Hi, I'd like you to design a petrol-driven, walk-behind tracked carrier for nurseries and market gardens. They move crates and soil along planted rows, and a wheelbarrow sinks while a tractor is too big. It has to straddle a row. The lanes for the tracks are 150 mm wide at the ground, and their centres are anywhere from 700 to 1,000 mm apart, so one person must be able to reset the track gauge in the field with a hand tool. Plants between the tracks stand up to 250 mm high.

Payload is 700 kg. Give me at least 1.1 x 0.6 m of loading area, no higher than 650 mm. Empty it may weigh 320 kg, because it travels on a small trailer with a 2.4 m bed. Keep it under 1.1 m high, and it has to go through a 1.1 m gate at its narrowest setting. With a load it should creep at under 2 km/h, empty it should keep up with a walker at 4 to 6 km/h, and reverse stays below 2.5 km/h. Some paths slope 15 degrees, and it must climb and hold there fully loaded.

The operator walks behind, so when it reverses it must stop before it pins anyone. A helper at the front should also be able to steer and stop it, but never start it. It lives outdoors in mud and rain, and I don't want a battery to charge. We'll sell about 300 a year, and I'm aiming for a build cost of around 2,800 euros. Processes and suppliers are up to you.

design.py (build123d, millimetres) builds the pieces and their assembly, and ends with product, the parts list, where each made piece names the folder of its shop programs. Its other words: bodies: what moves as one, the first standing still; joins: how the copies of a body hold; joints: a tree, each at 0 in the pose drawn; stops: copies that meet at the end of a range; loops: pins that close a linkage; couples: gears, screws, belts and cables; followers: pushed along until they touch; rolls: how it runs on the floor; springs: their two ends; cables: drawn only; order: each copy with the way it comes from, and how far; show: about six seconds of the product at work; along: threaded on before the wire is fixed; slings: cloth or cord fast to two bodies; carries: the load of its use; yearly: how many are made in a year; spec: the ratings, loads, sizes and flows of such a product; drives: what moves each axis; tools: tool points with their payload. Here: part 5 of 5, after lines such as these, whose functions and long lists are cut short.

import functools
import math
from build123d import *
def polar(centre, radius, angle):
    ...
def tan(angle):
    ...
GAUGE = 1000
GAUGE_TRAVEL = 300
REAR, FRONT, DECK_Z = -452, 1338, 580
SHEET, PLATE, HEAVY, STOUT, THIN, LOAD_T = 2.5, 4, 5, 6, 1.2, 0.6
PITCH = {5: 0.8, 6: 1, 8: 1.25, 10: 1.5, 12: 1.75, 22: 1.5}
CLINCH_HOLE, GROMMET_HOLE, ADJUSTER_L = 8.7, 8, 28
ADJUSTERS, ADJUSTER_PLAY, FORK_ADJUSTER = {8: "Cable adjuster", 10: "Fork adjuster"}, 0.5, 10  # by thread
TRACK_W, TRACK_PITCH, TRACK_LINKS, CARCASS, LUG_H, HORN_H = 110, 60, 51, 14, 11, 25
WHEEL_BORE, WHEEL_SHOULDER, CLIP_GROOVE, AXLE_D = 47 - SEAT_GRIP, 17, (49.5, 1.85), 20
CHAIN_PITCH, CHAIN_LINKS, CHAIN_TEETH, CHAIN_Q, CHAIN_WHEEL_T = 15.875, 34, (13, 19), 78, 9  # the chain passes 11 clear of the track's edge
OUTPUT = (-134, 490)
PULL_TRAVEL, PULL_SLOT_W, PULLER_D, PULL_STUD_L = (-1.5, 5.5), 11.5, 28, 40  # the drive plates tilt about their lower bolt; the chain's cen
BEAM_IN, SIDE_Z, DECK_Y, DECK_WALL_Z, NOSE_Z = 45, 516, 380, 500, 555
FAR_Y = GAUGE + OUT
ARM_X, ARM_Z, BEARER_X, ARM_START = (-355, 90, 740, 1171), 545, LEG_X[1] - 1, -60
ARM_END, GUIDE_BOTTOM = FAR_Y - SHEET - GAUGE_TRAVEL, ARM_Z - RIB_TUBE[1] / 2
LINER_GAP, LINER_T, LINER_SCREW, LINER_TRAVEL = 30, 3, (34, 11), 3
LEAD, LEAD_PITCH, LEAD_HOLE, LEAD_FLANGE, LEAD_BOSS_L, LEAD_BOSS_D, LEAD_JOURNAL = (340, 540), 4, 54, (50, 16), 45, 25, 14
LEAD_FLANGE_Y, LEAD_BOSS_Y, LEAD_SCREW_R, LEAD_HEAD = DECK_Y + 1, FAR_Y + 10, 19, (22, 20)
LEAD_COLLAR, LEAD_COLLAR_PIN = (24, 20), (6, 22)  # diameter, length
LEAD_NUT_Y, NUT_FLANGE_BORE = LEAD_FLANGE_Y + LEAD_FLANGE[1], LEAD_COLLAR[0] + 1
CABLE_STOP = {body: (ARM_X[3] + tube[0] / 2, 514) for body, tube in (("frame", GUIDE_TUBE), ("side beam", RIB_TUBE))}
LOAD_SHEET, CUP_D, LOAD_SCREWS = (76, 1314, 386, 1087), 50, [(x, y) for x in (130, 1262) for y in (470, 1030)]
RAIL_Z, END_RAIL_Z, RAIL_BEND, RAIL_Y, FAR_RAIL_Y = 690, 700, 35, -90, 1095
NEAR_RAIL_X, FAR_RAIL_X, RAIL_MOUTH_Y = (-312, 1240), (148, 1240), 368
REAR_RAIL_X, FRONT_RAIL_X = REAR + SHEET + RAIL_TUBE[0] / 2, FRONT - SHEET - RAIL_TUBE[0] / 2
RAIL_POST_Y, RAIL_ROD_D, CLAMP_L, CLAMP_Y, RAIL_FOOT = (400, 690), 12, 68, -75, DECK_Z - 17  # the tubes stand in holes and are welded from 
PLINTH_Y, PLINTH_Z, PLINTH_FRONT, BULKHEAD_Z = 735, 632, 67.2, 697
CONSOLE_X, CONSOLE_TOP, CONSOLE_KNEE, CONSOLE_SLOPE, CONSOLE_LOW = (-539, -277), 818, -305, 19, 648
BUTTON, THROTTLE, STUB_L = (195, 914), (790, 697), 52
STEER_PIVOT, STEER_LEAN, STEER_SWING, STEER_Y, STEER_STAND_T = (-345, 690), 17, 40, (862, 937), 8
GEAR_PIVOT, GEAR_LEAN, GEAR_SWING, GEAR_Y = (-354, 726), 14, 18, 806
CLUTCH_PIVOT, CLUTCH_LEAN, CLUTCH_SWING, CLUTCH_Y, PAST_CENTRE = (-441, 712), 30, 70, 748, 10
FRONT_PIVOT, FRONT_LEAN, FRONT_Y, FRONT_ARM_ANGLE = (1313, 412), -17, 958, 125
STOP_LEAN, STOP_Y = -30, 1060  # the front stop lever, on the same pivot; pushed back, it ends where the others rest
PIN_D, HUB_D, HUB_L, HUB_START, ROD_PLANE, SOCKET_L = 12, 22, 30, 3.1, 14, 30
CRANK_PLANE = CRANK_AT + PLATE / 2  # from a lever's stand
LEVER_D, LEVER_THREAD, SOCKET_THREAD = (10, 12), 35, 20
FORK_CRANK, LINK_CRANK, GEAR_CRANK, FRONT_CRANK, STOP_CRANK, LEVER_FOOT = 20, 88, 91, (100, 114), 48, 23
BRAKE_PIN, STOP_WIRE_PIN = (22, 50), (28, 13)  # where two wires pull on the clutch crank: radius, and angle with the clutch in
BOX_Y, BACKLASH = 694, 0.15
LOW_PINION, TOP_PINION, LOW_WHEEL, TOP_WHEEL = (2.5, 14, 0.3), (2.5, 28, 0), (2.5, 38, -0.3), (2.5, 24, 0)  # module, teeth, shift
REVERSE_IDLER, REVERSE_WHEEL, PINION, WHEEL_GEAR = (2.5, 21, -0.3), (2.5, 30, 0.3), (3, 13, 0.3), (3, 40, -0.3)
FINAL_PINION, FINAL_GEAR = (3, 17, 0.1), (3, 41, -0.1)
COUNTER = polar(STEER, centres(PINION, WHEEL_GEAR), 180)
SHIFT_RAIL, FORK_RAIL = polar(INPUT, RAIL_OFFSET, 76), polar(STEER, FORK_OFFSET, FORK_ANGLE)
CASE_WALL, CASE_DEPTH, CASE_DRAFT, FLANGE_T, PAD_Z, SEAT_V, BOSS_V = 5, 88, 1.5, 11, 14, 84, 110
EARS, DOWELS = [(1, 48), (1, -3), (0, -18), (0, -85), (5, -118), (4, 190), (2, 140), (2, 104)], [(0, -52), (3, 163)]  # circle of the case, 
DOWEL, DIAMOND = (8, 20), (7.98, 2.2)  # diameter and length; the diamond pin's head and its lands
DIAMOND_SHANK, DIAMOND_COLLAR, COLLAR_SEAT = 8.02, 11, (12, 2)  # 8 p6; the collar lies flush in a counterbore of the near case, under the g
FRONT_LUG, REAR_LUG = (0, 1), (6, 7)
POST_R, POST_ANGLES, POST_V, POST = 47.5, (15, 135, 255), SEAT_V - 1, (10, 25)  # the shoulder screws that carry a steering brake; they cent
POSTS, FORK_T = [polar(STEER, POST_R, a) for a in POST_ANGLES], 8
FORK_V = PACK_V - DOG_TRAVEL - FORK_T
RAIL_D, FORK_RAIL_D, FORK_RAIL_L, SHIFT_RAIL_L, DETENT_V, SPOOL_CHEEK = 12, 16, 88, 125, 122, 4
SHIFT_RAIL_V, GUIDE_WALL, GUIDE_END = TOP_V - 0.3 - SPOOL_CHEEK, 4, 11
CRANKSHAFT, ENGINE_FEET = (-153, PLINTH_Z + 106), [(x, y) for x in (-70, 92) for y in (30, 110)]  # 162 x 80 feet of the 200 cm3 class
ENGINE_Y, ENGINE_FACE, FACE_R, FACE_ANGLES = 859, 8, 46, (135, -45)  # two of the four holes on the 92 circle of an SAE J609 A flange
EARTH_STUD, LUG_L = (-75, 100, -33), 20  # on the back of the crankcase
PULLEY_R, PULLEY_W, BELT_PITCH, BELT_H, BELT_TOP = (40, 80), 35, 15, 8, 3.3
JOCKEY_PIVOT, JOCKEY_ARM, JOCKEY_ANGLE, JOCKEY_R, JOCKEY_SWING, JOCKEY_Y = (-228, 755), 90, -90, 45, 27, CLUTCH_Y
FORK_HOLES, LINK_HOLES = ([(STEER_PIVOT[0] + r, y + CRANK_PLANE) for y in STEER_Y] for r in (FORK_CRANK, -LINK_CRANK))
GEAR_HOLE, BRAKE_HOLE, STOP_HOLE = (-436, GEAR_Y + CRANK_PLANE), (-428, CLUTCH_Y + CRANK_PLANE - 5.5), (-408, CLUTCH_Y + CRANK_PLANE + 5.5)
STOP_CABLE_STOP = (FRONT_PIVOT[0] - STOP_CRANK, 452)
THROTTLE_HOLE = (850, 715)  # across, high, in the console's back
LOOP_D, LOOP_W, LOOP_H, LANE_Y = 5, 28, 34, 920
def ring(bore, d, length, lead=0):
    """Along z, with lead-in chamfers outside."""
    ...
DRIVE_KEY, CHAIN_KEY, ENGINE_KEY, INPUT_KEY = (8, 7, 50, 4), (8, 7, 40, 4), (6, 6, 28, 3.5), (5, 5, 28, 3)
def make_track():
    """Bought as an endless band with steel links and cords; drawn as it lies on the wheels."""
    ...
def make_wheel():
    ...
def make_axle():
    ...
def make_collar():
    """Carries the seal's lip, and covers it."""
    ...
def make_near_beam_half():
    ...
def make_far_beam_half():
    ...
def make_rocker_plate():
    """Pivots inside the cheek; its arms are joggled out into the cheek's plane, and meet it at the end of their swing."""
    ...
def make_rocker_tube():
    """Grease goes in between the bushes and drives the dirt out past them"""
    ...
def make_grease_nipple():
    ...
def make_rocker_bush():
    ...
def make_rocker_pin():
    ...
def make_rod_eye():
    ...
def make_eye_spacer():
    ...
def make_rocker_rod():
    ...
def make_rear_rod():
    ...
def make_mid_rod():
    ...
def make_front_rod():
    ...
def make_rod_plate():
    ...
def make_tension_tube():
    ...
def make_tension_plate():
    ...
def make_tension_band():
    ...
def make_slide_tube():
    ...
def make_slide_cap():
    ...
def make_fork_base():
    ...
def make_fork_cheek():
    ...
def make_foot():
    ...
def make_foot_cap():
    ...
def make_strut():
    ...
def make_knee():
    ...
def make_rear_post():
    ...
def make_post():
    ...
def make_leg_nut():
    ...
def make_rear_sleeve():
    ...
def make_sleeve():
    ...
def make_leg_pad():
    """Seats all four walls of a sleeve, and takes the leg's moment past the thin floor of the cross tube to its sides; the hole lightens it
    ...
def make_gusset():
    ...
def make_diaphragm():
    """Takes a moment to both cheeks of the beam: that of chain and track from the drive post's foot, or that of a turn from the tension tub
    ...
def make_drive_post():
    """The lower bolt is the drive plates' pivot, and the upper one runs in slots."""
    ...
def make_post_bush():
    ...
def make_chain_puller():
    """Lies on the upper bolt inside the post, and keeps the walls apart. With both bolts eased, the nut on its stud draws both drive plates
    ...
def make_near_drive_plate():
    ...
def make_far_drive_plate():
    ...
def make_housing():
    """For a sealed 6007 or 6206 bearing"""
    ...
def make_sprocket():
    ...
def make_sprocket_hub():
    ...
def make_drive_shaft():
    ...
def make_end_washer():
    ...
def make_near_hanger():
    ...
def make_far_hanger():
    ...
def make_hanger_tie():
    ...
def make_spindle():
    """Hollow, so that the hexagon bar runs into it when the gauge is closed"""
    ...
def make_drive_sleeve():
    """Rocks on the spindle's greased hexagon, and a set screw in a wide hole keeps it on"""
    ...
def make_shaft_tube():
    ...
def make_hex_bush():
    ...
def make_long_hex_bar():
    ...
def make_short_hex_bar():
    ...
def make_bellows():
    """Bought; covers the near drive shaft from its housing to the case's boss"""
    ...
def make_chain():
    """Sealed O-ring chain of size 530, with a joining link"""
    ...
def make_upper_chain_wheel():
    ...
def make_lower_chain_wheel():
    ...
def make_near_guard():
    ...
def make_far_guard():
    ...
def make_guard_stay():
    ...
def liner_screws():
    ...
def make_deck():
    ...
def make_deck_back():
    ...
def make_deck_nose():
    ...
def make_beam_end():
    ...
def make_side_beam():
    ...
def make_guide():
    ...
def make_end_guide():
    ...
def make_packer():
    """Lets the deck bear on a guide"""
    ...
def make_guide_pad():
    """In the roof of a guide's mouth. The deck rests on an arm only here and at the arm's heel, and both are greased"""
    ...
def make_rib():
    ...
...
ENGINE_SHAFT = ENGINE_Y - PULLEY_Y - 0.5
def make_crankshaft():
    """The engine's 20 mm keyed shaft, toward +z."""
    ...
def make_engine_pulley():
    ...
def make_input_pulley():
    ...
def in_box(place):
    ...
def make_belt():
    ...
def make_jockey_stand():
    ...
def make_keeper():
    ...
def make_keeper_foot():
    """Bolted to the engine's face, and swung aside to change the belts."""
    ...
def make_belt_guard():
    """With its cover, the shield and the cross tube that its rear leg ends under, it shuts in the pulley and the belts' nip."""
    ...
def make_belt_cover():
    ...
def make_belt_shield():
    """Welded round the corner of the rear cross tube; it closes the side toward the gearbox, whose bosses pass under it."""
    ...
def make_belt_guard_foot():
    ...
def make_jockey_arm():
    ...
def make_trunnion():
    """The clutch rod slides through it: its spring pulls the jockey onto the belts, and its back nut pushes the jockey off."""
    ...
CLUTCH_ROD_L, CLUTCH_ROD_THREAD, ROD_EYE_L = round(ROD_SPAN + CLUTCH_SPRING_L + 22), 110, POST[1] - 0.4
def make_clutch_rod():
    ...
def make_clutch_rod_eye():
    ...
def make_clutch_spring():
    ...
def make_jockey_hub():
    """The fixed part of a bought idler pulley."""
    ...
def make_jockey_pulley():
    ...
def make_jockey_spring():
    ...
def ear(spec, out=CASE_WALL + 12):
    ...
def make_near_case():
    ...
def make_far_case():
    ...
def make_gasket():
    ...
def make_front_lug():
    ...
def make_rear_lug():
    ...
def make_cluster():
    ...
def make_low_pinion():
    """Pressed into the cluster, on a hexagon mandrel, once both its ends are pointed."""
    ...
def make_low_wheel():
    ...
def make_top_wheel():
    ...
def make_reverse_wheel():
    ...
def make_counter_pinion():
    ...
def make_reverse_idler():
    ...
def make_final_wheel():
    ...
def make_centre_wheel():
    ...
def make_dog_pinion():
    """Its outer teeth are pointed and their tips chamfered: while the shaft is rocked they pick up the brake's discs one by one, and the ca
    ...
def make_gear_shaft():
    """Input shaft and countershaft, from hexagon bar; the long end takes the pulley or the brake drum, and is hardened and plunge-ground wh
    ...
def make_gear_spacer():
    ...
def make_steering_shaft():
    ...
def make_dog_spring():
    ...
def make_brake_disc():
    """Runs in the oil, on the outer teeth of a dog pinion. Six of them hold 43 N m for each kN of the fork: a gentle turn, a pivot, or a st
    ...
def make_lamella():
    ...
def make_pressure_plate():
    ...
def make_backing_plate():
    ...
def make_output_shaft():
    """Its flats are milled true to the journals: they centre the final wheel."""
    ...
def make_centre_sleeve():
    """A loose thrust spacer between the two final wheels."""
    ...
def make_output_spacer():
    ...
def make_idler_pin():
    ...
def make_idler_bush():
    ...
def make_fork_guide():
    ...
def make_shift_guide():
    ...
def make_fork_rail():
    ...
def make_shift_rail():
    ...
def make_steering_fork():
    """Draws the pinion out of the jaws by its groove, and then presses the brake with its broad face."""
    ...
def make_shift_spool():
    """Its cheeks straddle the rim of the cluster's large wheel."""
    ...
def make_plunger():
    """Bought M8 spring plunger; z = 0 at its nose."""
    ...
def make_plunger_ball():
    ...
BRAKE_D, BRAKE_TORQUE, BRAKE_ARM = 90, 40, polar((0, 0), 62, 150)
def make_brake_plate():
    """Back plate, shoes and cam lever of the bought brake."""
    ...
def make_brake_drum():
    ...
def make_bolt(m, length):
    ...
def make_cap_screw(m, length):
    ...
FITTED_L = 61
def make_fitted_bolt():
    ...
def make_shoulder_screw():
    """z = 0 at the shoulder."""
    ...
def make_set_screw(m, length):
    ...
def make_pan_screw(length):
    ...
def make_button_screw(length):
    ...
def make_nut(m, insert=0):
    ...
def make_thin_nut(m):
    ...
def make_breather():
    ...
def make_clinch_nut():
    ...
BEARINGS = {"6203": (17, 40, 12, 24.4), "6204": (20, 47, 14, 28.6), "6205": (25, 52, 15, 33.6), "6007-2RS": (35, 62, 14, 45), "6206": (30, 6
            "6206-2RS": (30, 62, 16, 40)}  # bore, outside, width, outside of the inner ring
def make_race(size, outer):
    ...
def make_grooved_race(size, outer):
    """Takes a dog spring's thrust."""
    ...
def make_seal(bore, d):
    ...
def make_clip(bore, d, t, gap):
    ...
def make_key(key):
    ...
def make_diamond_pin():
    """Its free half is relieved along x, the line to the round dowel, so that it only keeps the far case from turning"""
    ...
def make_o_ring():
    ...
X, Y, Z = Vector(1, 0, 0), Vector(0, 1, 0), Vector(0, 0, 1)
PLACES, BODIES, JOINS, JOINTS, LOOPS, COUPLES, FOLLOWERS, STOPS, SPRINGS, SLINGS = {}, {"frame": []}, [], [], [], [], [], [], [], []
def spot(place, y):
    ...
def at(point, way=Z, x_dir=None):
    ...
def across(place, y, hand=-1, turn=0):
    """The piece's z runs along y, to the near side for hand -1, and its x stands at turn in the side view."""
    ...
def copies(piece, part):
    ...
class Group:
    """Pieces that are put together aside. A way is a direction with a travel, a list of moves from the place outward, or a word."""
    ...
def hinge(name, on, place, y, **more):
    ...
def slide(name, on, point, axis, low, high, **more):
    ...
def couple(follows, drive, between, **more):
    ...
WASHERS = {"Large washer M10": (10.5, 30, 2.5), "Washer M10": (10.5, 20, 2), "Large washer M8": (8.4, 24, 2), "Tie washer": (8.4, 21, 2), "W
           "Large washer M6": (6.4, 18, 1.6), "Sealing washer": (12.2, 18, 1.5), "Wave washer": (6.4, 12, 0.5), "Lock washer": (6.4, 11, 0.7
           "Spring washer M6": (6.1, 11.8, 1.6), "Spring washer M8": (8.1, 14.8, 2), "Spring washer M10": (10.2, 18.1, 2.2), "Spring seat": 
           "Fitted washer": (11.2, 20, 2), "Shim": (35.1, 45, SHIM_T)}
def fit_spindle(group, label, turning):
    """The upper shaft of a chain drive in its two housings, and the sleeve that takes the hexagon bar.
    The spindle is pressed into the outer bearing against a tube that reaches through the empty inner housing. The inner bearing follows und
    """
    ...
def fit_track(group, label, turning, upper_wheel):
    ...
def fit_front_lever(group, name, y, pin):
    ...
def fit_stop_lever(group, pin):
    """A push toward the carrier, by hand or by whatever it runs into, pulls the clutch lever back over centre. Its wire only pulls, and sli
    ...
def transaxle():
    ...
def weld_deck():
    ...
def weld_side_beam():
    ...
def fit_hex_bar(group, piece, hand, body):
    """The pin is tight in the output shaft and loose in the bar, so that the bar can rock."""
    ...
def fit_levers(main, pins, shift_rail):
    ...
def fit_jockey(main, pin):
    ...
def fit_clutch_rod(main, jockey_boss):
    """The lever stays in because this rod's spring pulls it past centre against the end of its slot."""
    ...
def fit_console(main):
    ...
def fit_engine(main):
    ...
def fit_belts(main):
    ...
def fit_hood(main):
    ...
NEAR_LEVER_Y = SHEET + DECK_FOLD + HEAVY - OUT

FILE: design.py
def lay_out():
    main = Group("carrier")
    slide("side beam", "frame", spot(LEAD, 0), Y, 0, GAUGE_TRAVEL)
    hinge("gauge screw", "frame", LEAD, FAR_Y, range=[0, 360 * GAUGE_TRAVEL / LEAD_PITCH])  # its thread locks itself
    deck, sheet, pins = weld_deck()
    main.put(deck)
    fit_front_lever(main, "far front lever", FRONT_Y, pins[FRONT_Y])
    fit_stop_lever(main, pins[STOP_Y])
    far_wheel, far_bush = fit_spindle(main, "far", hinge("far spindle", "frame", OUTPUT, GAUGE))
    box, shift_rail = transaxle()
    near_bar = fit_hex_bar(box, "Long hex bar", -1, "near output")
    main.put(box, -Z, 260)
    for k in FRONT_LUG + REAR_LUG:
        main.screw("Cap screw M8x30", spot(in_box(ear(EARS[k])), BOX_Y - PAD_Z - HEAVY), -Y, travel=[Y * -240, Z * -250])

    side = Group("near side", "side beam")
    beam, pin, shoes = weld_side_beam()
    side.put(beam)
    fit_front_lever(side, "near front lever", NEAR_LEVER_Y, pin)
    near_wheel, bush = fit_spindle(side, "near", hinge("near spindle", "side beam", OUTPUT, 0))
    fit_track(side, "near", "near spindle", near_wheel)
    couple("near output", "near spindle", [near_bar, bush], ratio=1)
    gauge = Group("gauge screw unit", "gauge screw")
    lead = gauge.unit([("Lead nut", across(LEAD, LEAD_NUT_Y, 1), "side beam"), ("Lead screw", across(LEAD, LEAD_TIP, 1), "gauge screw")], None)
    stop = gauge.add("Lead collar", across(LEAD, LEAD_TIP, 1), -Y, 30)
    gauge.add("Spring pin 6x22", at(spot(LEAD, LEAD_TIP + LEAD_COLLAR[1] / 2) - Z * LEAD_COLLAR_PIN[1] / 2), Z, 30, press=stop)
    side.put(gauge, Y)
    for x, z in nut_screws():
        side.screw("Cap screw M5x16", spot((LEAD[0] + x, LEAD[1] + z), LEAD_NUT_Y + 7), Y)
    couple("side beam", "gauge screw", lead, ratio=LEAD_PITCH / 360, unit=True)

    fit_levers(main, pins, shift_rail)
    jockey_boss = fit_jockey(main, pins["jockey"])
    fit_engine(main)
    fit_belts(main)
    fit_clutch_rod(main, jockey_boss)
    fit_console(main)
    far_bar = fit_hex_bar(main, "Short hex bar", 1, "far output")
    couple("far spindle", "far output", [far_bush, far_bar], ratio=1)
    fit_track(main, "far", "far spindle", far_wheel)

    main.put(side, -Y, 800)
    for x in ARM_X[::3]:
        for hand in (-1, 1):
            main.add("Liner", at((x, DECK_Y + SHEET, ARM_Z), Z * hand, X * hand), [Y * 20, Z * -70])
    for c in liner_screws():
        main.screw("Pan screw M6x16", spot(c, DECK_Y), -Y)
        main.screw("Lock nut M6", spot(c, DECK_Y + SHEET + LINER_T), Y, travel=13)
    STOPS.extend([{"joint": "side beam", "at": 0, "between": [stop, lead[0]]}, {"joint": "side beam", "at": GAUGE_TRAVEL, "between": [shoes[1], sheet]}])
    head = main.add("Lead head", across(LEAD, LEAD_HEAD_Y, 1), Y, 30, "gauge screw")
    main.add("Spring pin 5x22", at(spot(LEAD, LEAD_HEAD_Y + LEAD_HEAD[1] / 2) - Z * LEAD_HEAD[0] / 2), Z, 30, "gauge screw", press=head)
    tip = Vector(REAR_RAIL_X, RAIL_MOUTH_Y + REAR_RAIL_L - GAUGE_TRAVEL - 2, END_RAIL_Z)  # the rod goes with the side beam, and runs into the rear rail
    rear_rod = main.add("Rail rod", at(tip, -Y), -Y, RAIL_ROD_L, "rear rail rod")
    point = Vector(REAR_RAIL_X - RAIL_ROD_D / 2 - 14, CLAMP_Y, END_RAIL_Z)
    knob = main.add("Knob", at(point, -X), -X, 20, "rail knob")
    slide("rear rail rod", "side beam", tip, -Y, 0, RAIL_ROD_L, comes_out=True, after={"rail knob": 360}, holds_by=[knob, rear_rod])
    JOINTS.append({"name": "rail knob", "type": "screw", "on": "side beam", "moves": "rail knob", "at": point, "axis": -X, "pitch": PITCH[6], "range": [0, 13 * 360], "comes_out": True, "holds_by": [knob, rear_rod]})
    main.add("Load sheet", Pos(0, 0, DECK_Z), Z, 130)
    for c in LOAD_SCREWS:
        main.add("Sheet cup", Pos(*c, DECK_Z), Z, 10)
        main.screw("Button screw M6x10", Vector(*c, DECK_Z + 1.2), Z)
    fit_hood(main)
    return main.steps


ORDER = lay_out()


# ================================================================ Materials, finishes and bought parts
BLUE, BLACK, GREY, SILVER, ZINC, BRIGHT = "#1788dc paint", "#1c1c1e paint", "#9aa5b0 paint", "#b9c1ca paint", "zinc steel", "steel"
MILD, STRONG, TOUGH, FREE = "mild steel S235", "structural steel S355", "alloy steel 42CrMo4", "free-cutting steel 11SMnPb30"
GEAR_STEEL, IRON, BRONZE = "case-hardening steel 16MnCr5", "cast iron", "phosphor bronze"
MADE = [
    (STRONG, BLUE, "Deck, Guide, End guide, Guide pad, Lead brace, Side beam, Rib, Nut brace, Arm, End arm, Arm shoe, Nut tube, Rear sleeve, Sleeve, Gusset, Near hanger, Far hanger, Hanger tie, Front lug, Rear lug"),
    (STRONG, BLUE, "Front bracket, Stop pin, Steering stand, Gear stand, Clutch stand, Jockey stand, Hood hoop"),
    (MILD, BLUE, "Deck back, Deck nose, Packer, Beam end, Nut flange, Lead boss, Guard stay, Rope peg, Short rope peg, Cable stop, Cable loop, Plinth, Plinth back, Bulkhead, Near drive plate, Far drive plate"),
    (TOUGH, BLUE, "Lever pin"),
    ("steel DC01", BLUE, "Hood wrap, Near hood side, Far hood side, Filler lid, Near guard, Far guard, Belt shield"),
    ("steel DC01", BLACK, "Belt cover"),
    (STRONG, BLACK, "Drive post, Diaphragm, Post bush, Tension tube, Tension plate, Foot, Foot cap, Rear post, Strut, Knee, Post, Leg nut, Slide tube, Slide cap, Fork base, Fork cheek, Rocker tube, Sprocket hub"),
    (STRONG, BLACK, "Near beam half, Far beam half"),
    (MILD, BLACK, "Tension band, Rocker plate, Rocker rod, Rear rod, Mid rod, Front rod, Rod plate, Rod eye, Eye spacer, Belt guard, Belt guard foot"),
    ("wear steel 450 HB", BLACK, "Sprocket"),
    (IRON, BLACK, "Wheel, Near case, Far case, Engine pulley, Input pulley"),
    (STRONG, SILVER, "Near rail, Far rail, Front rail, Rail elbow, Rear rail, Rail post, End post, Rail rod, Rail clamp, Clamp boss"),
    (MILD, GREY, "Console, Console foot, Bar boss, Panel, Panel tab, Hood peg, Throttle stub, Bumper"),
    (STRONG, GREY, "Bar hanger, Bar arm, Bar cross tube, Bumper tube, Stop bar, Front crank, Stop crank, Stop tail"),
    ("steel C45", GREY, "Front lever, Stop lever"),
    (TOUGH, GREY, "Steering lever, Clutch lever, Gear lever"),
    (MILD, ZINC, "Liner, End washer"),
    (STRONG, ZINC, "Lever hub, Large socket, Small socket, Clutch crank, Trip pin, Steering crank, Gear crank, Spring peg, Jockey arm, Clutch rod, Clutch rod eye, Keeper, Keeper foot"),
    (STRONG, "blackened steel", "Drive sleeve, Shaft tube, Hex bush"),
    (FREE, ZINC, "Collar, Housing, Chain puller, Fork guide, Shift guide, Lead head, Lead collar, Trunnion"),
    (FREE, BRIGHT, "Gear spacer, Output spacer"),
    ("steel C45", "blackened steel", "Axle, Rocker pin, Drive shaft"),
    ("steel C45", BRIGHT, "Shift rail, Shift spool, Lamella, Pressure plate, Backing plate"),
    (TOUGH, "blackened steel", "Spindle, Long hex bar, Short hex bar"),
    (TOUGH, BRIGHT, "Gear shaft, Steering shaft, Output shaft, Idler pin, Fork rail, Steering fork"),
    (GEAR_STEEL, BRIGHT, "Cluster, Low pinion, Low wheel, Top wheel, Reverse wheel, Counter pinion, Reverse idler, Centre wheel, Dog pinion, Final wheel"),
    (BRONZE, "bronze", "Rocker bush, Lead bush, Idler bush, Centre sleeve, Bar bush, Brake disc"),
    ("stainless steel 304", "stainless steel", "Load sheet, Sheet cup, Tail pipe, Pipe stay"),
    ("spring steel", "blackened steel", "Dog spring, Jockey spring, Clutch spring, Bar spring"),
    ("card", "#8a7a5c paper", "Gasket"),
    (STRONG, BLUE, "Leg pad"),
]
PIECES = {name: {"folder": name.lower().replace(" ", "_"), "material": material, "finish": finish} for material, finish, names in MADE for name in names.split(", ")}


def thread(m, start, end, male=False):
    return {"male": male, "d": m, "pitch": PITCH[m], "from": start, "to": end}


def plan_threads(piece, *threads):
    PIECES[piece]["threads"] = list(threads)


plan_threads("Steering lever", thread(12, (0, LEVER_FOOT, 0), (0, LEVER_FOOT + LEVER_THREAD, 0), True))
plan_threads("Clutch lever", thread(10, (0, LEVER_FOOT, 0), (0, LEVER_FOOT + LEVER_THREAD, 0), True))
plan_threads("Gear lever", thread(10, (0, 0, 0), (0, 0, LEVER_THREAD), True))
plan_threads("Clutch rod", thread(8, (0, 0, CLUTCH_ROD_L), (0, 0, CLUTCH_ROD_L - CLUTCH_ROD_THREAD), True))
plan_threads("Large socket", thread(12, (0, 0, SOCKET_L), (0, 0, SOCKET_L - SOCKET_THREAD)))
plan_threads("Small socket", thread(10, (0, 0, SOCKET_L), (0, 0, SOCKET_L - SOCKET_THREAD)))


def buy(name, what, finish=ZINC, material="steel", **more):
    PIECES[name] = {"bought": what, "finish": finish, "material": material, **more}


PATCH = " with thread lock patch to DIN 267-27"
ENGINE = "petrol engine 212 cm3 4.8 kW 13 N m at 3600 rpm, with tank, magneto, governor, low-oil switch and recoil starter"
buy("Track", f"rubber track {TRACK_W} x {TRACK_PITCH} x {TRACK_LINKS} with steel links and cords", "#232326 rubber", "rubber", grams=9500)
buy("Engine", ENGINE, "#3a3a3c paint", "aluminium", grams=16000,
    threads=[*(thread(8, (*c, -106), (*c, -86)) for c in ENGINE_FEET), *(thread(8, c, c + Y * 16) for c in FACE_HOLES),
             thread(6, EARTH_STUD, Vector(EARTH_STUD) + X * 14), thread(5, TAIL_SCREW - Z, TAIL_SCREW - Z * 11)])
buy("Earth lug", "ring terminal M6 for the 1 mm2 earth wire", "copper", "copper")
buy("Lock washer", "toothed lock washer DIN 6798 A 6.4")
buy("Grommet", "push-in cable grommet 5 x 8", "black rubber", "rubber")
for m, part in ADJUSTERS.items():
    buy(part, f"control cable adjuster M{m} x {ADJUSTER_L}", threads=[thread(m, (0, 0, 0), (0, 0, ADJUSTER_L), True)])
buy("Breather", "breather plug M12", "brass", "brass", threads=[thread(12, (0, 0, 0), (0, 0, -16), True)])
buy("Crankshaft", ENGINE, BRIGHT, grams=320, threads=[thread(8, (0, 0, ENGINE_SHAFT), (0, 0, ENGINE_SHAFT - 24))])
buy("Belt", "wrapped clutching V-belt with aramid cords, section A 13 x 8, 1010 pitch length", "black rubber", "rubber", grams=110)
buy("Chain", f"O-ring roller chain 530, 40 kN, {CHAIN_LINKS} links", "blackened steel", grams=720)
buy("Upper chain wheel", f"plate wheel 530, {CHAIN_TEETH[0]} teeth, to weld on", "blackened steel")
buy("Lower chain wheel", f"chain wheel 530, {CHAIN_TEETH[1]} teeth, bored 30 with keyway", "blackened steel")
for part, grams in (("Lead screw", 1550), ("Lead nut", 180)):
    buy(part, "lead screw Tr20x4 with flanged bronze nut", BRIGHT, grams=grams)
for part, grams in (("Brake plate", 520), ("Brake drum", 620)):
    buy(part, f"drum brake {BRAKE_D} mm {BRAKE_TORQUE} N m, spring applied, cable released", "blackened steel", grams=grams)
for part in ("Jockey hub", "Jockey pulley"):
    buy(part, f"flat idler pulley {2 * JOCKEY_R} x {PULLEY_W} with sealed ball bearings")
buy("Plunger", "spring plunger M8 with ball", "blackened steel", threads=[thread(8, (0, 0, 0), (0, 0, 16), True)])
buy("Plunger ball", "spring plunger M8 with ball", BRIGHT)
buy("Throttle body", "throttle lever with friction disc, for a 22 mm tube", "#5c6066 plastic", "PA6", grams=70, threads=[thread(5, (0, 1, PINCH_Z), (0, 7, PINCH_Z))])
buy("Throttle lever", "throttle lever with friction disc, for a 22 mm tube", "#e0202a plastic", "PA6", grams=20)
buy("Stop button", "latching mushroom stop switch 22 mm, IP65, 250 V 3 A", "#b8303a plastic", "PA6", grams=50, threads=[thread(22, (0, 0, 0), (0, 0, -14), True)])
buy("Button nut", "ring nut M22 x 1.5", "black plastic", "PA6", threads=[thread(22, (0, 0, 0), (0, 0, 6))])
buy("Long grip", "lever grip 12 x 86", "#c8303a plastic", "TPE")
buy("Grip", "lever grip 10 x 56", "#f0262c plastic", "TPE")
buy("Knob", "star knob 28 with stud M6x14", "black plastic", "PA6", grams=15, threads=[thread(6, (0, 0, 0), (0, 0, -14), True)])
for size in BEARINGS:
    clearance = ", clearance C3" * (size == "6007-2RS")  # on the spindles both rings are pressed
    for race in ("inner", "outer"):
        buy(f"Bearing {size} {race}", f"BEARING {size}" if size in ("6203", "6204") else "ball bearing {} {} x {} x {}".format(size, *BEARINGS[size]) + clearance, BRIGHT)
for part, size in (("Wheel seal", "25 x 47"), ("Output seal", "30 x 47"), ("Shaft seal", "17 x 30")):
    buy(part, f"radial shaft seal {size} x 7", "black rubber", "rubber NBR")
buy("O-ring", "ORING 13.3x1.5", "black rubber", "rubber NBR")
buy("Circlip 47", "internal circlip DIN 472 47 x 1.75", "blackened steel", "spring steel", flexible=True)
buy("Circlip 35", "external circlip DIN 471 35 x 1.5", "blackened steel", "spring steel", flexible=True)
buy("Grease nipple", "grease nipple DIN 71412 A M6", threads=[thread(6, (0, 0, 0), (0, 0, -5), True)])
buy("Fitted bolt M10x80", "hexagon fit bolt DIN 609 M10 x 80, 8.8", threads=[thread(10, (0, 0, -FITTED_L), (0, 0, -80), True)])
buy("Shoulder screw", "shoulder screw ISO 7379 {} x {}, M8".format(*POST) + PATCH, "blackened steel", threads=[thread(8, (0, 0, 0), (0, 0, -13), True)])
buy("Bellows", "sewn round bellows of coated fabric, 70 x 576, with flange, cuff and clip", "black fabric", "fabric", grams=160)
for part, key in (("Key 8x50", DRIVE_KEY), ("Key 8x40", CHAIN_KEY), ("Key 6x28", ENGINE_KEY), ("Key 5x28", INPUT_KEY)):
    buy(part, "parallel key DIN 6885 A {} x {} x {}".format(*key), BRIGHT)
buy("Diamond pin", "diamond locating pin {} x {} with a collar of {}, shank p6, head f7, hardened".format(*DOWEL, DIAMOND_COLLAR), BRIGHT)
for d, length in ((5, 22), (5, 30), LEAD_COLLAR_PIN):
    buy(f"Spring pin {d}x{length}", f"spring pin ISO 8752 {d} x {length}", "blackened steel", "spring steel")
for part, what in (("E-clip 9", "DIN6799 9"), ("E-clip 12", "DIN6799 12"), ("Dowel", "ISO2338 8x20"), ("Clinch nut", "CLINCH M6"), ("Washer M10", "ISO7089 M10"), ("Washer M8", "ISO7089 M8"), ("Wave washer", "DIN137 M6"),
                   ("Thin nut M8", "ISO4035 M8"), ("Thin nut M10", "ISO4035 M10")):
    PIECES[part] = {"bought": what, "finish": ZINC}
for part, sizes in WASHERS.items():
    if "sealing" in part.lower():
        buy(part, "copper sealing washer {} x {} x {}".format(*sizes), "copper", "copper")
    elif part not in PIECES:
        buy(part, ("spring lock washer DIN 127" if "Spring washer" in part else "shim ring" if part == "Shim" else "plain washer") + " {} x {} x {}".format(*sizes))
STANDARDS = {"Bolt": "ISO4017", "Cap screw": "ISO4762", "Pan screw": "ISO7045", "Button screw": "ISO7380", "Set screw": "ISO4026", "Nut": "ISO4032", "Lock nut": "ISO7040"}
UNCOATED = ("Bolt M8x120", "Bolt M10x80", "Pan screw M6x16", "Bolt M8x20", "Bolt M12x110", "Bolt M12x16")  # these have lock nuts or spring washers, or are oil plugs; all other screws are bought with a patch of micro-capsule adhesive
for part in sorted(PLACES):
    kind, _, size = part.rpartition(" M")
    if kind in STANDARDS:
        PIECES[part] = {"bought": f"{STANDARDS[kind]} M{size}" + PATCH * ("x" in size and part not in UNCOATED), "finish": ZINC}


# ================================================================ Cables
def cable(d, ends, corners, finish="black rubber", crossing=None, bend=10):
    """Runs from the first body of ends to the second, round corners of bend diameters' radius that the frame holds; from the corner crossing on, the side beam holds them."""
    corners = [Vector(c) for c in corners]
    ways = [(b - a).normalized() for a, b in zip(corners, corners[1:])]
    through = [[ends[0], corners[0], ways[0]]]
    for k, here in enumerate(corners[1:-1], 1):
        reach = min(bend * d * tan(ways[k - 1].get_angle(ways[k]) / 2), *(0.48 * (here - corners[j]).length for j in (k - 1, k + 1)))
        holder = "side beam" if crossing and k >= crossing else "frame"
        through += [[holder, here - ways[k - 1] * reach, ways[k - 1]], [holder, here + ways[k] * reach, ways[k]]]
    return {"d": d, "finish": finish, "through": through + [[ends[1], corners[-1], ways[-1]]]}


def down(hole, top, bottom):
    """From a crank, down through the plinth."""
    return [(*hole, top), (*hole, bottom)]


def into_guide(place, hand, outside, rail_end):
    return [spot(in_box(place), BOX_Y + hand * v) for v in (outside, rail_end)]


def to_front_lever(y, x):
    z = CABLE_STOP["frame"][1]
    return [(x, y + CRANK_PLANE, z), (ARM_X[3] + 45, y + CRANK_PLANE, z), spot(polar(polar(FRONT_PIVOT, FRONT_CRANK[0], FRONT_ARM_ANGLE), 12, 190), y + CRANK_PLANE)]


CRANK_RIM, FORK_RAIL_END, TURN_Z = STEER_PIVOT[1] - 8, FORK_V + FORK_T + FORK_RAIL_L, DECK_Z - 6
HIGH_LANE, LOW_LANE = (z - LOOP_H + 7 for z in (PLINTH_Z - PLATE, GUIDE_BOTTOM))
ENGINE_BACK = CRANKSHAFT[0] + EARTH_STUD[0]
BUTTON_BACK, LUG_MOUTH = on_slope(BUTTON[0], SHEET - 40), spot(CRANKSHAFT, ENGINE_Y) + Vector(EARTH_STUD) + Vector(-2.7, 0, LUG_L)


def lane(k, start, end):
    """Through the loops: inside the plinth, 95 above the drive shaft, then under the cross tubes."""
    y = LANE_Y + 5.5 * k
    return [(start, y, HIGH_LANE), (-70, y, HIGH_LANE), (40, y, LOW_LANE), (end, y, LOW_LANE)]


def from_button(y):
    return [spot(BUTTON_BACK, y), spot(polar(BUTTON_BACK, 62, CONSOLE_SLOPE - 90), y), (-420, y, 655), (-270, y, 655)]

# Supply: the engine's own magneto, about 200 V and 2 A in pulses on its primary; there is no battery and no board.
# Stop button: shorts the magneto's primary to the crankcase through the two 1 mm2 wires at the end of this list, which stops the engine. The clutch lever, the stop bar and the front stop lever stop and hold the tracks.
# Brake: its spring applies it. The clutch lever's own crank takes up 13 mm of free play and then lifts it by 11, in the second half of its swing. The belts are tight by then, even when they have grown by 1 %.
# Steering forks: 3 mm wires in lined sheaths of 7, which give about 2.8 mm a kN.
# Gears and throttle go by push-pull cables, the rest by pull cables. Each cable is drawn as one line, wire and sheath together, without its swivels
CABLES = [
    cable(7, ("near steering lever", "near fork"), [*down(FORK_HOLES[0], CRANK_RIM - 4, 550), (-338, FORK_HOLES[0][1], 360), (-338, BOX_Y - 255, 420), *into_guide(FORK_RAIL, -1, 255, FORK_RAIL_END)]),
    cable(7, ("far steering lever", "far fork"), [*down(FORK_HOLES[1], CRANK_RIM - 4, 470), (-200, 928, 410), *into_guide(FORK_RAIL, 1, 234, FORK_RAIL_END)]),
    cable(5, ("gear lever", "shift rail"), [*down(GEAR_HOLE, GEAR_PIVOT[1] - 10, 495), (GEAR_HOLE[0], 422, 495), *into_guide(SHIFT_RAIL, -1, 272, SHIFT_RAIL_L - SHIFT_RAIL_V)]),
    cable(5, ("clutch lever", "frame"), [spot(polar(CLUTCH_PIVOT, *BRAKE_PIN), BRAKE_HOLE[1]), *down(BRAKE_HOLE, PLINTH_Z + 30, 460), (BRAKE_HOLE[0], 570, 460), spot(polar(in_box(COUNTER), 70, 150), 570)]),
    cable(5, ("near steering lever", "near front lever"), [*down(LINK_HOLES[0], CRANK_RIM + 18, TURN_Z), *lane(0, -365, 450), (520, LANE_Y, LOW_LANE - 12), (ARM_X[2], 760, LOW_LANE - 12), (ARM_X[2], 660, LOW_LANE),
                                                          (ARM_X[2], 250, LOW_LANE - 1), (ARM_X[2], -30, LOW_LANE), *to_front_lever(NEAR_LEVER_Y, 1060)], crossing=10, bend=6),
    cable(5, ("far steering lever", "far front lever"), [*down(LINK_HOLES[1], CRANK_RIM + 18, TURN_Z), *lane(1, -350, 800), *to_front_lever(FRONT_Y, 1080)], bend=6),
    cable(5, ("clutch lever", "front stop lever"), [spot(polar(CLUTCH_PIVOT, *STOP_WIRE_PIN), STOP_HOLE[1]), *down(STOP_HOLE, PLINTH_Z + 30, TURN_Z), *lane(-1, -345, 800), (900, LANE_Y, LOW_LANE - 12),
                                                    (1090, STOP_Y + CRANK_PLANE - 12, LOW_LANE + 5), *down((STOP_CABLE_STOP[0], STOP_Y + CRANK_PLANE), LOW_LANE + 12, FRONT_PIVOT[1] + 14)], bend=7),
    cable(4, ("throttle", "frame"), [(CONSOLE_X[0] - STUB_L + 10, THROTTLE[0] + 17, THROTTLE[1] + 24), (CONSOLE_X[0] - STUB_L + 12, *THROTTLE_HOLE), (-480, *THROTTLE_HOLE), (-420, THROTTLE_HOLE[0], 745),
                                     (-283, THROTTLE_HOLE[0], 745), (-283, 910, 760), (ENGINE_BACK, 910, 760)]),
    cable(2.5, ("frame", "frame"), [*from_button(BUTTON[1] - 3), (-255, BUTTON[1] - 3, 710), (ENGINE_BACK, BUTTON[1] - 3, 710)], "black plastic"),
    cable(2.5, ("frame", "frame"), [*from_button(BUTTON[1] + 3), LUG_MOUTH + Vector(-26, 0, 20), LUG_MOUTH + Z * 20, LUG_MOUTH], "green plastic"),
]

RATIO = PULLEY_R[1] / PULLEY_R[0] * LOW_WHEEL[1] / LOW_PINION[1] * WHEEL_GEAR[1] / PINION[1] * FINAL_GEAR[1] / FINAL_PINION[1] * CHAIN_TEETH[1] / CHAIN_TEETH[0]  # engine to sprockets in first gear
ENGINE_TORQUE, ENGINE_RPM, EFFICIENCY, PAYLOAD = (10, 13), 3600, 0.85, 700
CLOSED = 360 * GAUGE_TRAVEL / LEAD_PITCH
TRIP = (5, -15)  # stop bar and clutch lever where the springs take over
SHOW = [
    {"move": {"near steering lever": STEER_SWING}, "seconds": 0.5},
    {"move": {"near steering lever": 0, "far steering lever": STEER_SWING}, "seconds": 0.5},
    {"move": {"far steering lever": 0}, "seconds": 0.4},
    {"move": {"throttle": -50, "near track": -720}, "seconds": 2, "steady": True},
    {"move": {"stop bar": TRIP[0], "clutch lever": TRIP[1]}, "seconds": 0.3},
    {"move": {"throttle": 0, "clutch lever": -CLUTCH_SWING, "stop bar": BAR_SWING}, "seconds": 0.3},
    {"move": {"stop bar": 0, "gauge screw": CLOSED}, "seconds": 1.6},
    {"move": {"clutch lever": 0}, "seconds": 0.4},
    {"move": {"throttle": -50, "near track": -1260}, "seconds": 1.5, "steady": True},
]

if __name__ == "__main__":
    assembly = Compound(children=[
        *copies("Deck", make_deck()),  # Deck
        *copies("Guide", make_guide()),  # Guide
        *copies("End guide", make_end_guide()),  # End guide
        *copies("Guide pad", make_guide_pad()),  # Guide pad
        *copies("Lead brace", make_lead_brace()),  # Lead brace
        *copies("Side beam", make_side_beam()),  # Side beam
        *copies("Rib", make_rib()),  # Rib
        *copies("Nut brace", make_nut_brace()),  # Nut brace
        *copies("Arm", make_arm()),  # Arm
        *copies("End arm", make_end_arm()),  # End arm
        *copies("Arm shoe", make_arm_shoe()),  # Arm shoe
        *copies("Nut tube", make_nut_tube()),  # Nut tube
        *copies("Rear sleeve", make_rear_sleeve()),  # Rear sleeve
        *copies("Sleeve", make_sleeve()),  # Sleeve
        *copies("Leg pad", make_leg_pad()),  # Leg pad
        *copies("Gusset", make_gusset()),  # Gusset
        *copies("Near hanger", make_near_hanger()),  # Near hanger
        *copies("Far hanger", make_far_hanger()),  # Far hanger
        *copies("Hanger tie", make_hanger_tie()),  # Hanger tie
        *copies("Front lug", make_front_lug()),  # Front lug
        *copies("Rear lug", make_rear_lug()),  # Rear lug
        *copies("Front bracket", make_front_bracket()),  # Front bracket
        *copies("Stop pin", make_stop_pin()),  # Stop pin
        *copies("Steering stand", make_steering_stand()),  # Steering stand
        *copies("Gear stand", make_gear_stand()),  # Gear stand
        *copies("Clutch stand", make_clutch_stand()),  # Clutch stand
        *copies("Jockey stand", make_jockey_stand()),  # Jockey stand
        *copies("Hood hoop", make_hood_hoop()),  # Hood hoop
        *copies("Deck back", make_deck_back()),  # Deck back
        *copies("Deck nose", make_deck_nose()),  # Deck nose
        *copies("Packer", make_packer()),  # Packer
        *copies("Beam end", make_beam_end()),  # Beam end
        *copies("Nut flange", make_nut_flange()),  # Nut flange
        *copies("Lead boss", make_lead_boss()),  # Lead boss
        *copies("Guard stay", make_guard_stay()),  # Guard stay
        *copies("Rope peg", make_rope_peg()),  # Rope peg
        *copies("Short rope peg", make_short_rope_peg()),  # Short rope peg
        *copies("Cable stop", make_cable_stop()),  # Cable stop
        *copies("Cable loop", make_cable_loop()),  # Cable loop
        *copies("Plinth", make_plinth()),  # Plinth
        *copies("Plinth back", make_plinth_back()),  # Plinth back
        *copies("Bulkhead", make_bulkhead()),  # Bulkhead
        *copies("Near drive plate", make_near_drive_plate()),  # Near drive plate
        *copies("Far drive plate", make_far_drive_plate()),  # Far drive plate
        *copies("Lever pin", make_lever_pin()),  # Lever pin
        *copies("Hood wrap", make_hood_wrap()),  # Hood wrap
        *copies("Near hood side", make_near_hood_side()),  # Near hood side
        *copies("Far hood side", make_far_hood_side()),  # Far hood side
        *copies("Filler lid", make_filler_lid()),  # Filler lid
        *copies("Near guard", make_near_guard()),  # Near guard
        *copies("Far guard", make_far_guard()),  # Far guard
        *copies("Belt shield", make_belt_shield()),  # Belt shield
        *copies("Belt cover", make_belt_cover()),  # Belt cover
        *copies("Drive post", make_drive_post()),  # Drive post
        *copies("Diaphragm", make_diaphragm()),  # Diaphragm
        *copies("Post bush", make_post_bush()),  # Post bush
        *copies("Tension tube", make_tension_tube()),  # Tension tube
        *copies("Tension plate", make_tension_plate()),  # Tension plate
        *copies("Foot", make_foot()),  # Foot
        *copies("Foot cap", make_foot_cap()),  # Foot cap
        *copies("Rear post", make_rear_post()),  # Rear post
        *copies("Strut", make_strut()),  # Strut
        *copies("Knee", make_knee()),  # Knee
        *copies("Post", make_post()),  # Post
        *copies("Leg nut", make_leg_nut()),  # Leg nut
        *copies("Slide tube", make_slide_tube()),  # Slide tube
        *copies("Slide cap", make_slide_cap()),  # Slide cap
        *copies("Fork base", make_fork_base()),  # Fork base
        *copies("Fork cheek", make_fork_cheek()),  # Fork cheek
        *copies("Rocker tube", make_rocker_tube()),  # Rocker tube
        *copies("Sprocket hub", make_sprocket_hub()),  # Sprocket hub
        *copies("Near beam half", make_near_beam_half()),  # Near beam half
        *copies("Far beam half", make_far_beam_half()),  # Far beam half
        *copies("Tension band", make_tension_band()),  # Tension band
        *copies("Rocker plate", make_rocker_plate()),  # Rocker plate
        *copies("Rocker rod", make_rocker_rod()),  # Rocker rod
        *copies("Rear rod", make_rear_rod()),  # Rear rod
        *copies("Mid rod", make_mid_rod()),  # Mid rod
        *copies("Front rod", make_front_rod()),  # Front rod
        *copies("Rod plate", make_rod_plate()),  # Rod plate
        *copies("Rod eye", make_rod_eye()),  # Rod eye
        *copies("Eye spacer", make_eye_spacer()),  # Eye spacer
        *copies("Belt guard", make_belt_guard()),  # Belt guard
        *copies("Belt guard foot", make_belt_guard_foot()),  # Belt guard foot
        *copies("Sprocket", make_sprocket()),  # Sprocket
        *copies("Wheel", make_wheel()),  # Wheel
        *copies("Near case", make_near_case()),  # Near case
        *copies("Far case", make_far_case()),  # Far case
        *copies("Engine pulley", make_engine_pulley()),  # Engine pulley
        *copies("Input pulley", make_input_pulley()),  # Input pulley
        *copies("Near rail", make_near_rail()),  # Near rail
        *copies("Far rail", make_far_rail()),  # Far rail
        *copies("Front rail", make_front_rail()),  # Front rail
        *copies("Rail elbow", make_rail_elbow()),  # Rail elbow
        *copies("Rear rail", make_rear_rail()),  # Rear rail
        *copies("Rail post", make_rail_post()),  # Rail post
        *copies("End post", make_end_post()),  # End post
        *copies("Rail rod", make_rail_rod()),  # Rail rod
        *copies("Rail clamp", make_rail_clamp()),  # Rail clamp
        *copies("Clamp boss", make_clamp_boss()),  # Clamp boss
        *copies("Console", make_console()),  # Console
        *copies("Console foot", make_console_foot()),  # Console foot
        *copies("Bar boss", make_bar_boss()),  # Bar boss
        *copies("Panel", make_panel()),  # Panel
        *copies("Panel tab", make_panel_tab()),  # Panel tab
        *copies("Hood peg", make_hood_peg()),  # Hood peg
        *copies("Throttle stub", make_throttle_stub()),  # Throttle stub
        *copies("Bumper", make_bumper()),  # Bumper
        *copies("Bar hanger", make_bar_hanger()),  # Bar hanger
        *copies("Bar arm", make_bar_arm()),  # Bar arm
        *copies("Bar cross tube", make_bar_cross_tube()),  # Bar cross tube
        *copies("Bumper tube", make_bumper_tube()),  # Bumper tube
        *copies("Stop bar", make_stop_bar()),  # Stop bar
        *copies("Front crank", make_front_crank()),  # Front crank
        *copies("Stop crank", make_stop_crank()),  # Stop crank
        *copies("Stop tail", make_stop_tail()),  # Stop tail
        *copies("Front lever", make_front_lever()),  # Front lever
        *copies("Stop lever", make_stop_lever()),  # Stop lever
        *copies("Steering lever", make_steering_lever()),  # Steering lever
        *copies("Clutch lever", make_clutch_lever()),  # Clutch lever
        *copies("Gear lever", make_gear_lever()),  # Gear lever
        *copies("Liner", make_liner()),  # Liner
        *copies("End washer", make_end_washer()),  # End washer
        *copies("Lever hub", make_lever_hub()),  # Lever hub
        *copies("Large socket", make_large_socket()),  # Large socket
        *copies("Small socket", make_small_socket()),  # Small socket
        *copies("Clutch crank", make_clutch_crank()),  # Clutch crank
        *copies("Trip pin", make_trip_pin()),  # Trip pin
        *copies("Steering crank", make_steering_crank()),  # Steering crank
        *copies("Gear crank", make_gear_crank()),  # Gear crank
        *copies("Spring peg", make_spring_peg()),  # Spring peg
        *copies("Jockey arm", make_jockey_arm()),  # Jockey arm
        *copies("Clutch rod", make_clutch_rod()),  # Clutch rod
        *copies("Clutch rod eye", make_clutch_rod_eye()),  # Clutch rod eye
        *copies("Keeper", make_keeper()),  # Keeper
        *copies("Keeper foot", make_keeper_foot()),  # Keeper foot
        *copies("Drive sleeve", make_drive_sleeve()),  # Drive sleeve
        *copies("Shaft tube", make_shaft_tube()),  # Shaft tube
        *copies("Hex bush", make_hex_bush()),  # Hex bush
        *copies("Collar", make_collar()),  # Collar
        *copies("Housing", make_housing()),  # Housing
        *copies("Chain puller", make_chain_puller()),  # Chain puller
        *copies("Fork guide", make_fork_guide()),  # Fork guide
        *copies("Shift guide", make_shift_guide()),  # Shift guide
        *copies("Lead head", make_lead_head()),  # Lead head
        *copies("Lead collar", make_lead_collar()),  # Lead collar
        *copies("Trunnion", make_trunnion()),  # Trunnion
        *copies("Gear spacer", make_gear_spacer()),  # Gear spacer
        *copies("Output spacer", make_output_spacer()),  # Output spacer
        *copies("Axle", make_axle()),  # Axle
        *copies("Rocker pin", make_rocker_pin()),  # Rocker pin
        *copies("Drive shaft", make_drive_shaft()),  # Drive shaft
        *copies("Shift rail", make_shift_rail()),  # Shift rail
        *copies("Shift spool", make_shift_spool()),  # Shift spool
        *copies("Lamella", make_lamella()),  # Lamella
        *copies("Pressure plate", make_pressure_plate()),  # Pressure plate
        *copies("Backing plate", make_backing_plate()),  # Backing plate
        *copies("Spindle", make_spindle()),  # Spindle
        *copies("Long hex bar", make_long_hex_bar()),  # Long hex bar
        *copies("Short hex bar", make_short_hex_bar()),  # Short hex bar
        *copies("Gear shaft", make_gear_shaft()),  # Gear shaft
        *copies("Steering shaft", make_steering_shaft()),  # Steering shaft
        *copies("Output shaft", make_output_shaft()),  # Output shaft
        *copies("Idler pin", make_idler_pin()),  # Idler pin
        *copies("Fork rail", make_fork_rail()),  # Fork rail
        *copies("Steering fork", make_steering_fork()),  # Steering fork
        *copies("Cluster", make_cluster()),  # Cluster
        *copies("Low pinion", make_low_pinion()),  # Low pinion
        *copies("Low wheel", make_low_wheel()),  # Low wheel
        *copies("Top wheel", make_top_wheel()),  # Top wheel
        *copies("Reverse wheel", make_reverse_wheel()),  # Reverse wheel
        *copies("Counter pinion", make_counter_pinion()),  # Counter pinion
        *copies("Reverse idler", make_reverse_idler()),  # Reverse idler
        *copies("Centre wheel", make_centre_wheel()),  # Centre wheel
        *copies("Dog pinion", make_dog_pinion()),  # Dog pinion
        *copies("Final wheel", make_final_wheel()),  # Final wheel
        *copies("Rocker bush", make_rocker_bush()),  # Rocker bush
        *copies("Lead bush", make_lead_bush()),  # Lead bush
        *copies("Idler bush", make_idler_bush()),  # Idler bush
        *copies("Centre sleeve", make_centre_sleeve()),  # Centre sleeve
        *copies("Bar bush", make_bar_bush()),  # Bar bush
        *copies("Brake disc", make_brake_disc()),  # Brake disc
        *copies("Load sheet", make_load_sheet()),  # Load sheet
        *copies("Sheet cup", make_sheet_cup()),  # Sheet cup
        *copies("Tail pipe", make_tail_pipe()),  # Tail pipe
        *copies("Pipe stay", make_pipe_stay()),  # Pipe stay
        *copies("Dog spring", make_dog_spring()),  # Dog spring
        *copies("Jockey spring", make_jockey_spring()),  # Jockey spring
        *copies("Clutch spring", make_clutch_spring()),  # Clutch spring
        *copies("Bar spring", make_bar_spring()),  # Bar spring
        *copies("Gasket", make_gasket()),  # Gasket
        *copies("Track", make_track()),  # Track
        *copies("Engine", make_engine()),  # Engine
        *copies("Earth lug", make_earth_lug()),  # Earth lug
        *copies("Lock washer", ring(*WASHERS["Lock washer"])),  # Lock washer
        *copies("Grommet", make_grommet()),  # Grommet
        *copies("Cable adjuster", ring(5.2, 8, ADJUSTER_L)),  # Cable adjuster
        *copies("Fork adjuster", ring(7.2, FORK_ADJUSTER, ADJUSTER_L)),  # Fork adjuster
        *copies("Breather", make_breather()),  # Breather
        *copies("Crankshaft", make_crankshaft()),  # Crankshaft
        *copies("Belt", make_belt()),  # Belt
        *copies("Chain", make_chain()),  # Chain
        *copies("Upper chain wheel", make_upper_chain_wheel()),  # Upper chain wheel
        *copies("Lower chain wheel", make_lower_chain_wheel()),  # Lower chain wheel
        *copies("Lead screw", make_lead_screw()),  # Lead screw
        *copies("Lead nut", make_lead_nut()),  # Lead nut
        *copies("Brake plate", make_brake_plate()),  # Brake plate
        *copies("Brake drum", make_brake_drum()),  # Brake drum
        *copies("Jockey hub", make_jockey_hub()),  # Jockey hub
        *copies("Jockey pulley", make_jockey_pulley()),  # Jockey pulley
        *copies("Plunger", make_plunger()),  # Plunger
        *copies("Plunger ball", make_plunger_ball()),  # Plunger ball
        *copies("Throttle body", make_throttle_body()),  # Throttle body
        *copies("Throttle lever", make_throttle_lever()),  # Throttle lever
        *copies("Stop button", make_stop_button()),  # Stop button
        *copies("Button nut", ring(22, 28, 6, 0.5)),  # Button nut
        *copies("Long grip", make_long_grip()),  # Long grip
        *copies("Grip", make_grip()),  # Grip
        *copies("Knob", make_knob()),  # Knob
        *copies("Bearing 6203 inner", make_race("6203", False)),  # Bearing 6203 inner
        *copies("Bearing 6203 outer", make_race("6203", True)),  # Bearing 6203 outer
        *copies("Bearing 6204 inner", make_race("6204", False)),  # Bearing 6204 inner
        *copies("Bearing 6204 outer", make_race("6204", True)),  # Bearing 6204 outer
        *copies("Bearing 6205 inner", make_grooved_race("6205", False)),  # Bearing 6205 inner
        *copies("Bearing 6205 outer", make_grooved_race("6205", True)),  # Bearing 6205 outer
        *copies("Bearing 6007-2RS inner", make_race("6007-2RS", False)),  # Bearing 6007-2RS inner
        *copies("Bearing 6007-2RS outer", make_race("6007-2RS", True)),  # Bearing 6007-2RS outer
        *copies("Bearing 6206 inner", make_race("6206", False)),  # Bearing 6206 inner
        *copies("Bearing 6206 outer", make_race("6206", True)),  # Bearing 6206 outer
        *copies("Bearing 6206-2RS inner", make_race("6206-2RS", False)),  # Bearing 6206-2RS inner
        *copies("Bearing 6206-2RS outer", make_race("6206-2RS", True)),  # Bearing 6206-2RS outer
        *copies("Wheel seal", make_seal(25, 47)),  # Wheel seal
        *copies("Output seal", make_seal(30, 47)),  # Output seal
        *copies("Shaft seal", make_seal(17, 30)),  # Shaft seal
        *copies("O-ring", make_o_ring()),  # O-ring
        *copies("Circlip 47", make_clip(41, CLIP_GROOVE[0], 1.75, 8)),  # Circlip 47
        *copies("Circlip 35", make_clip(33, 41, 1.5, 6)),  # Circlip 35
        *copies("Grease nipple", make_grease_nipple()),  # Grease nipple
        *copies("Fitted bolt M10x80", make_fitted_bolt()),  # Fitted bolt M10x80
        *copies("Shoulder screw", make_shoulder_screw()),  # Shoulder screw
        *copies("Bellows", make_bellows()),  # Bellows
        *copies("Key 8x50", make_key(DRIVE_KEY)),  # Key 8x50
        *copies("Key 8x40", make_key(CHAIN_KEY)),  # Key 8x40
        *copies("Key 6x28", make_key(ENGINE_KEY)),  # Key 6x28
        *copies("Key 5x28", make_key(INPUT_KEY)),  # Key 5x28
        *copies("Spring pin 5x22", ring(3, 5, 22, 0.4)),  # Spring pin 5x22
        *copies("Spring pin 5x30", ring(3, 5, 30, 0.4)),  # Spring pin 5x30
        *copies("Spring pin 6x22", ring(3.6, *LEAD_COLLAR_PIN, 0.4)),  # Spring pin 6x22
        *copies("E-clip 9", make_clip(9, 18.5, 1.1, 7.6)),  # E-clip 9
        *copies("E-clip 12", make_clip(12, 23, 1.3, 10.4)),  # E-clip 12
        *copies("Dowel", ring(0, *DOWEL, 0.6)),  # Dowel
        *copies("Diamond pin", make_diamond_pin()),  # Diamond pin
        *copies("Clinch nut", make_clinch_nut()),  # Clinch nut
        *copies("Washer M10", ring(*WASHERS["Washer M10"])),  # Washer M10
        *copies("Washer M8", ring(*WASHERS["Washer M8"])),  # Washer M8
        *copies("Wave washer", ring(*WASHERS["Wave washer"])),  # Wave washer
        *copies("Thin nut M8", make_thin_nut(8)),  # Thin nut M8
        *copies("Thin nut M10", make_thin_nut(10)),  # Thin nut M10
        *copies("Large washer M10", ring(*WASHERS["Large washer M10"])),  # Large washer M10
        *copies("Large washer M8", ring(*WASHERS["Large washer M8"])),  # Large washer M8
        *copies("Tie washer", ring(*WASHERS["Tie washer"])),  # Tie washer
        *copies("Large washer M6", ring(*WASHERS["Large washer M6"])),  # Large washer M6
        *copies("Sealing washer", ring(*WASHERS["Sealing washer"])),  # Sealing washer
        *copies("Spring washer M6", ring(*WASHERS["Spring washer M6"])),  # Spring washer M6
        *copies("Spring washer M8", ring(*WASHERS["Spring washer M8"])),  # Spring washer M8
        *copies("Spring washer M10", ring(*WASHERS["Spring washer M10"])),  # Spring washer M10
        *copies("Spring seat", ring(*WASHERS["Spring seat"])),  # Spring seat
        *copies("Fitted washer", ring(*WASHERS["Fitted washer"])),  # Fitted washer
        *copies("Shim", ring(*WASHERS["Shim"])),  # Shim
        *copies("Bolt M10x20", make_bolt(10, 20)),  # Bolt M10x20
        *copies("Bolt M10x25", make_bolt(10, 25)),  # Bolt M10x25
        *copies("Bolt M10x80", make_bolt(10, 80)),  # Bolt M10x80
        *copies("Bolt M12x110", make_bolt(12, 110)),  # Bolt M12x110
        *copies("Bolt M12x16", make_bolt(12, 16)),  # Bolt M12x16
        *copies("Bolt M6x12", make_bolt(6, 12)),  # Bolt M6x12
        *copies("Bolt M6x16", make_bolt(6, 16)),  # Bolt M6x16
        *copies("Bolt M8x120", make_bolt(8, 120)),  # Bolt M8x120
        *copies("Bolt M8x16", make_bolt(8, 16)),  # Bolt M8x16
        *copies("Bolt M8x20", make_bolt(8, 20)),  # Bolt M8x20
        *copies("Button screw M6x10", make_button_screw(10)),  # Button screw M6x10
        *copies("Cap screw M10x25", make_cap_screw(10, 25)),  # Cap screw M10x25
        *copies("Cap screw M5x12", make_cap_screw(5, 12)),  # Cap screw M5x12
        *copies("Cap screw M5x16", make_cap_screw(5, 16)),  # Cap screw M5x16
        *copies("Cap screw M5x8", make_cap_screw(5, 8)),  # Cap screw M5x8
        *copies("Cap screw M6x10", make_cap_screw(6, 10)),  # Cap screw M6x10
        *copies("Cap screw M6x12", make_cap_screw(6, 12)),  # Cap screw M6x12
        *copies("Cap screw M6x30", make_cap_screw(6, 30)),  # Cap screw M6x30
        *copies("Cap screw M8x25", make_cap_screw(8, 25)),  # Cap screw M8x25
        *copies("Cap screw M8x30", make_cap_screw(8, 30)),  # Cap screw M8x30
        *copies("Lock nut M10", make_nut(10, 3)),  # Lock nut M10
        *copies("Lock nut M6", make_nut(6, 1.8)),  # Lock nut M6
        *copies("Lock nut M8", make_nut(8, 2.4)),  # Lock nut M8
        *copies("Nut M10", make_nut(10)),  # Nut M10
        *copies("Nut M12", make_nut(12)),  # Nut M12
        *copies("Pan screw M6x12", make_pan_screw(12)),  # Pan screw M6x12
        *copies("Pan screw M6x16", make_pan_screw(16)),  # Pan screw M6x16
        *copies("Pan screw M6x8", make_pan_screw(8)),  # Pan screw M6x8
        *copies("Set screw M6x10", make_set_screw(6, 10)),  # Set screw M6x10
        *copies("Set screw M10x40", make_set_screw(10, PULL_STUD_L)),  # Set screw M10x40
    ])

product = {
    "name": "Tracked mini transporter with adjustable gauge",
    "yearly": 300,
    "pieces": PIECES,
    "bodies": BODIES,
    "joins": JOINS,
    "joints": JOINTS,
    "stops": STOPS,
    "loops": LOOPS,
    "couples": COUPLES,
    "followers": FOLLOWERS,
    "springs": SPRINGS,
    "slings": SLINGS,
    "cables": CABLES,
    "rolls": {"along": [1, 0, 0], "wheels": [["near roller 1", "Wheel-4"]], "driven_by": "near roller 1"},
    "drives": [{"joint": "near track", "by": ["Engine-1", "Crankshaft-1"], "rated": round(ENGINE_TORQUE[0] * RATIO * EFFICIENCY), "peak": round(ENGINE_TORQUE[1] * RATIO * EFFICIENCY),
                "speed": round(6 * ENGINE_RPM / RATIO), "brake": True}],  # one engine and one brake serve both tracks, and the figures are for both sprockets together in first gear
    "tools": [{"on": "Load sheet-1", "at": [695, 740, DECK_Z + LOAD_T], "payload_kg": PAYLOAD}],
    "carries": [{"on": ["Load sheet-1"], "newtons": round(9.81 * PAYLOAD)}],
    "order": ORDER,
    "show": SHOW,
    "spec": {"grams": 250000, "size": [2000, None, 1000]},
}
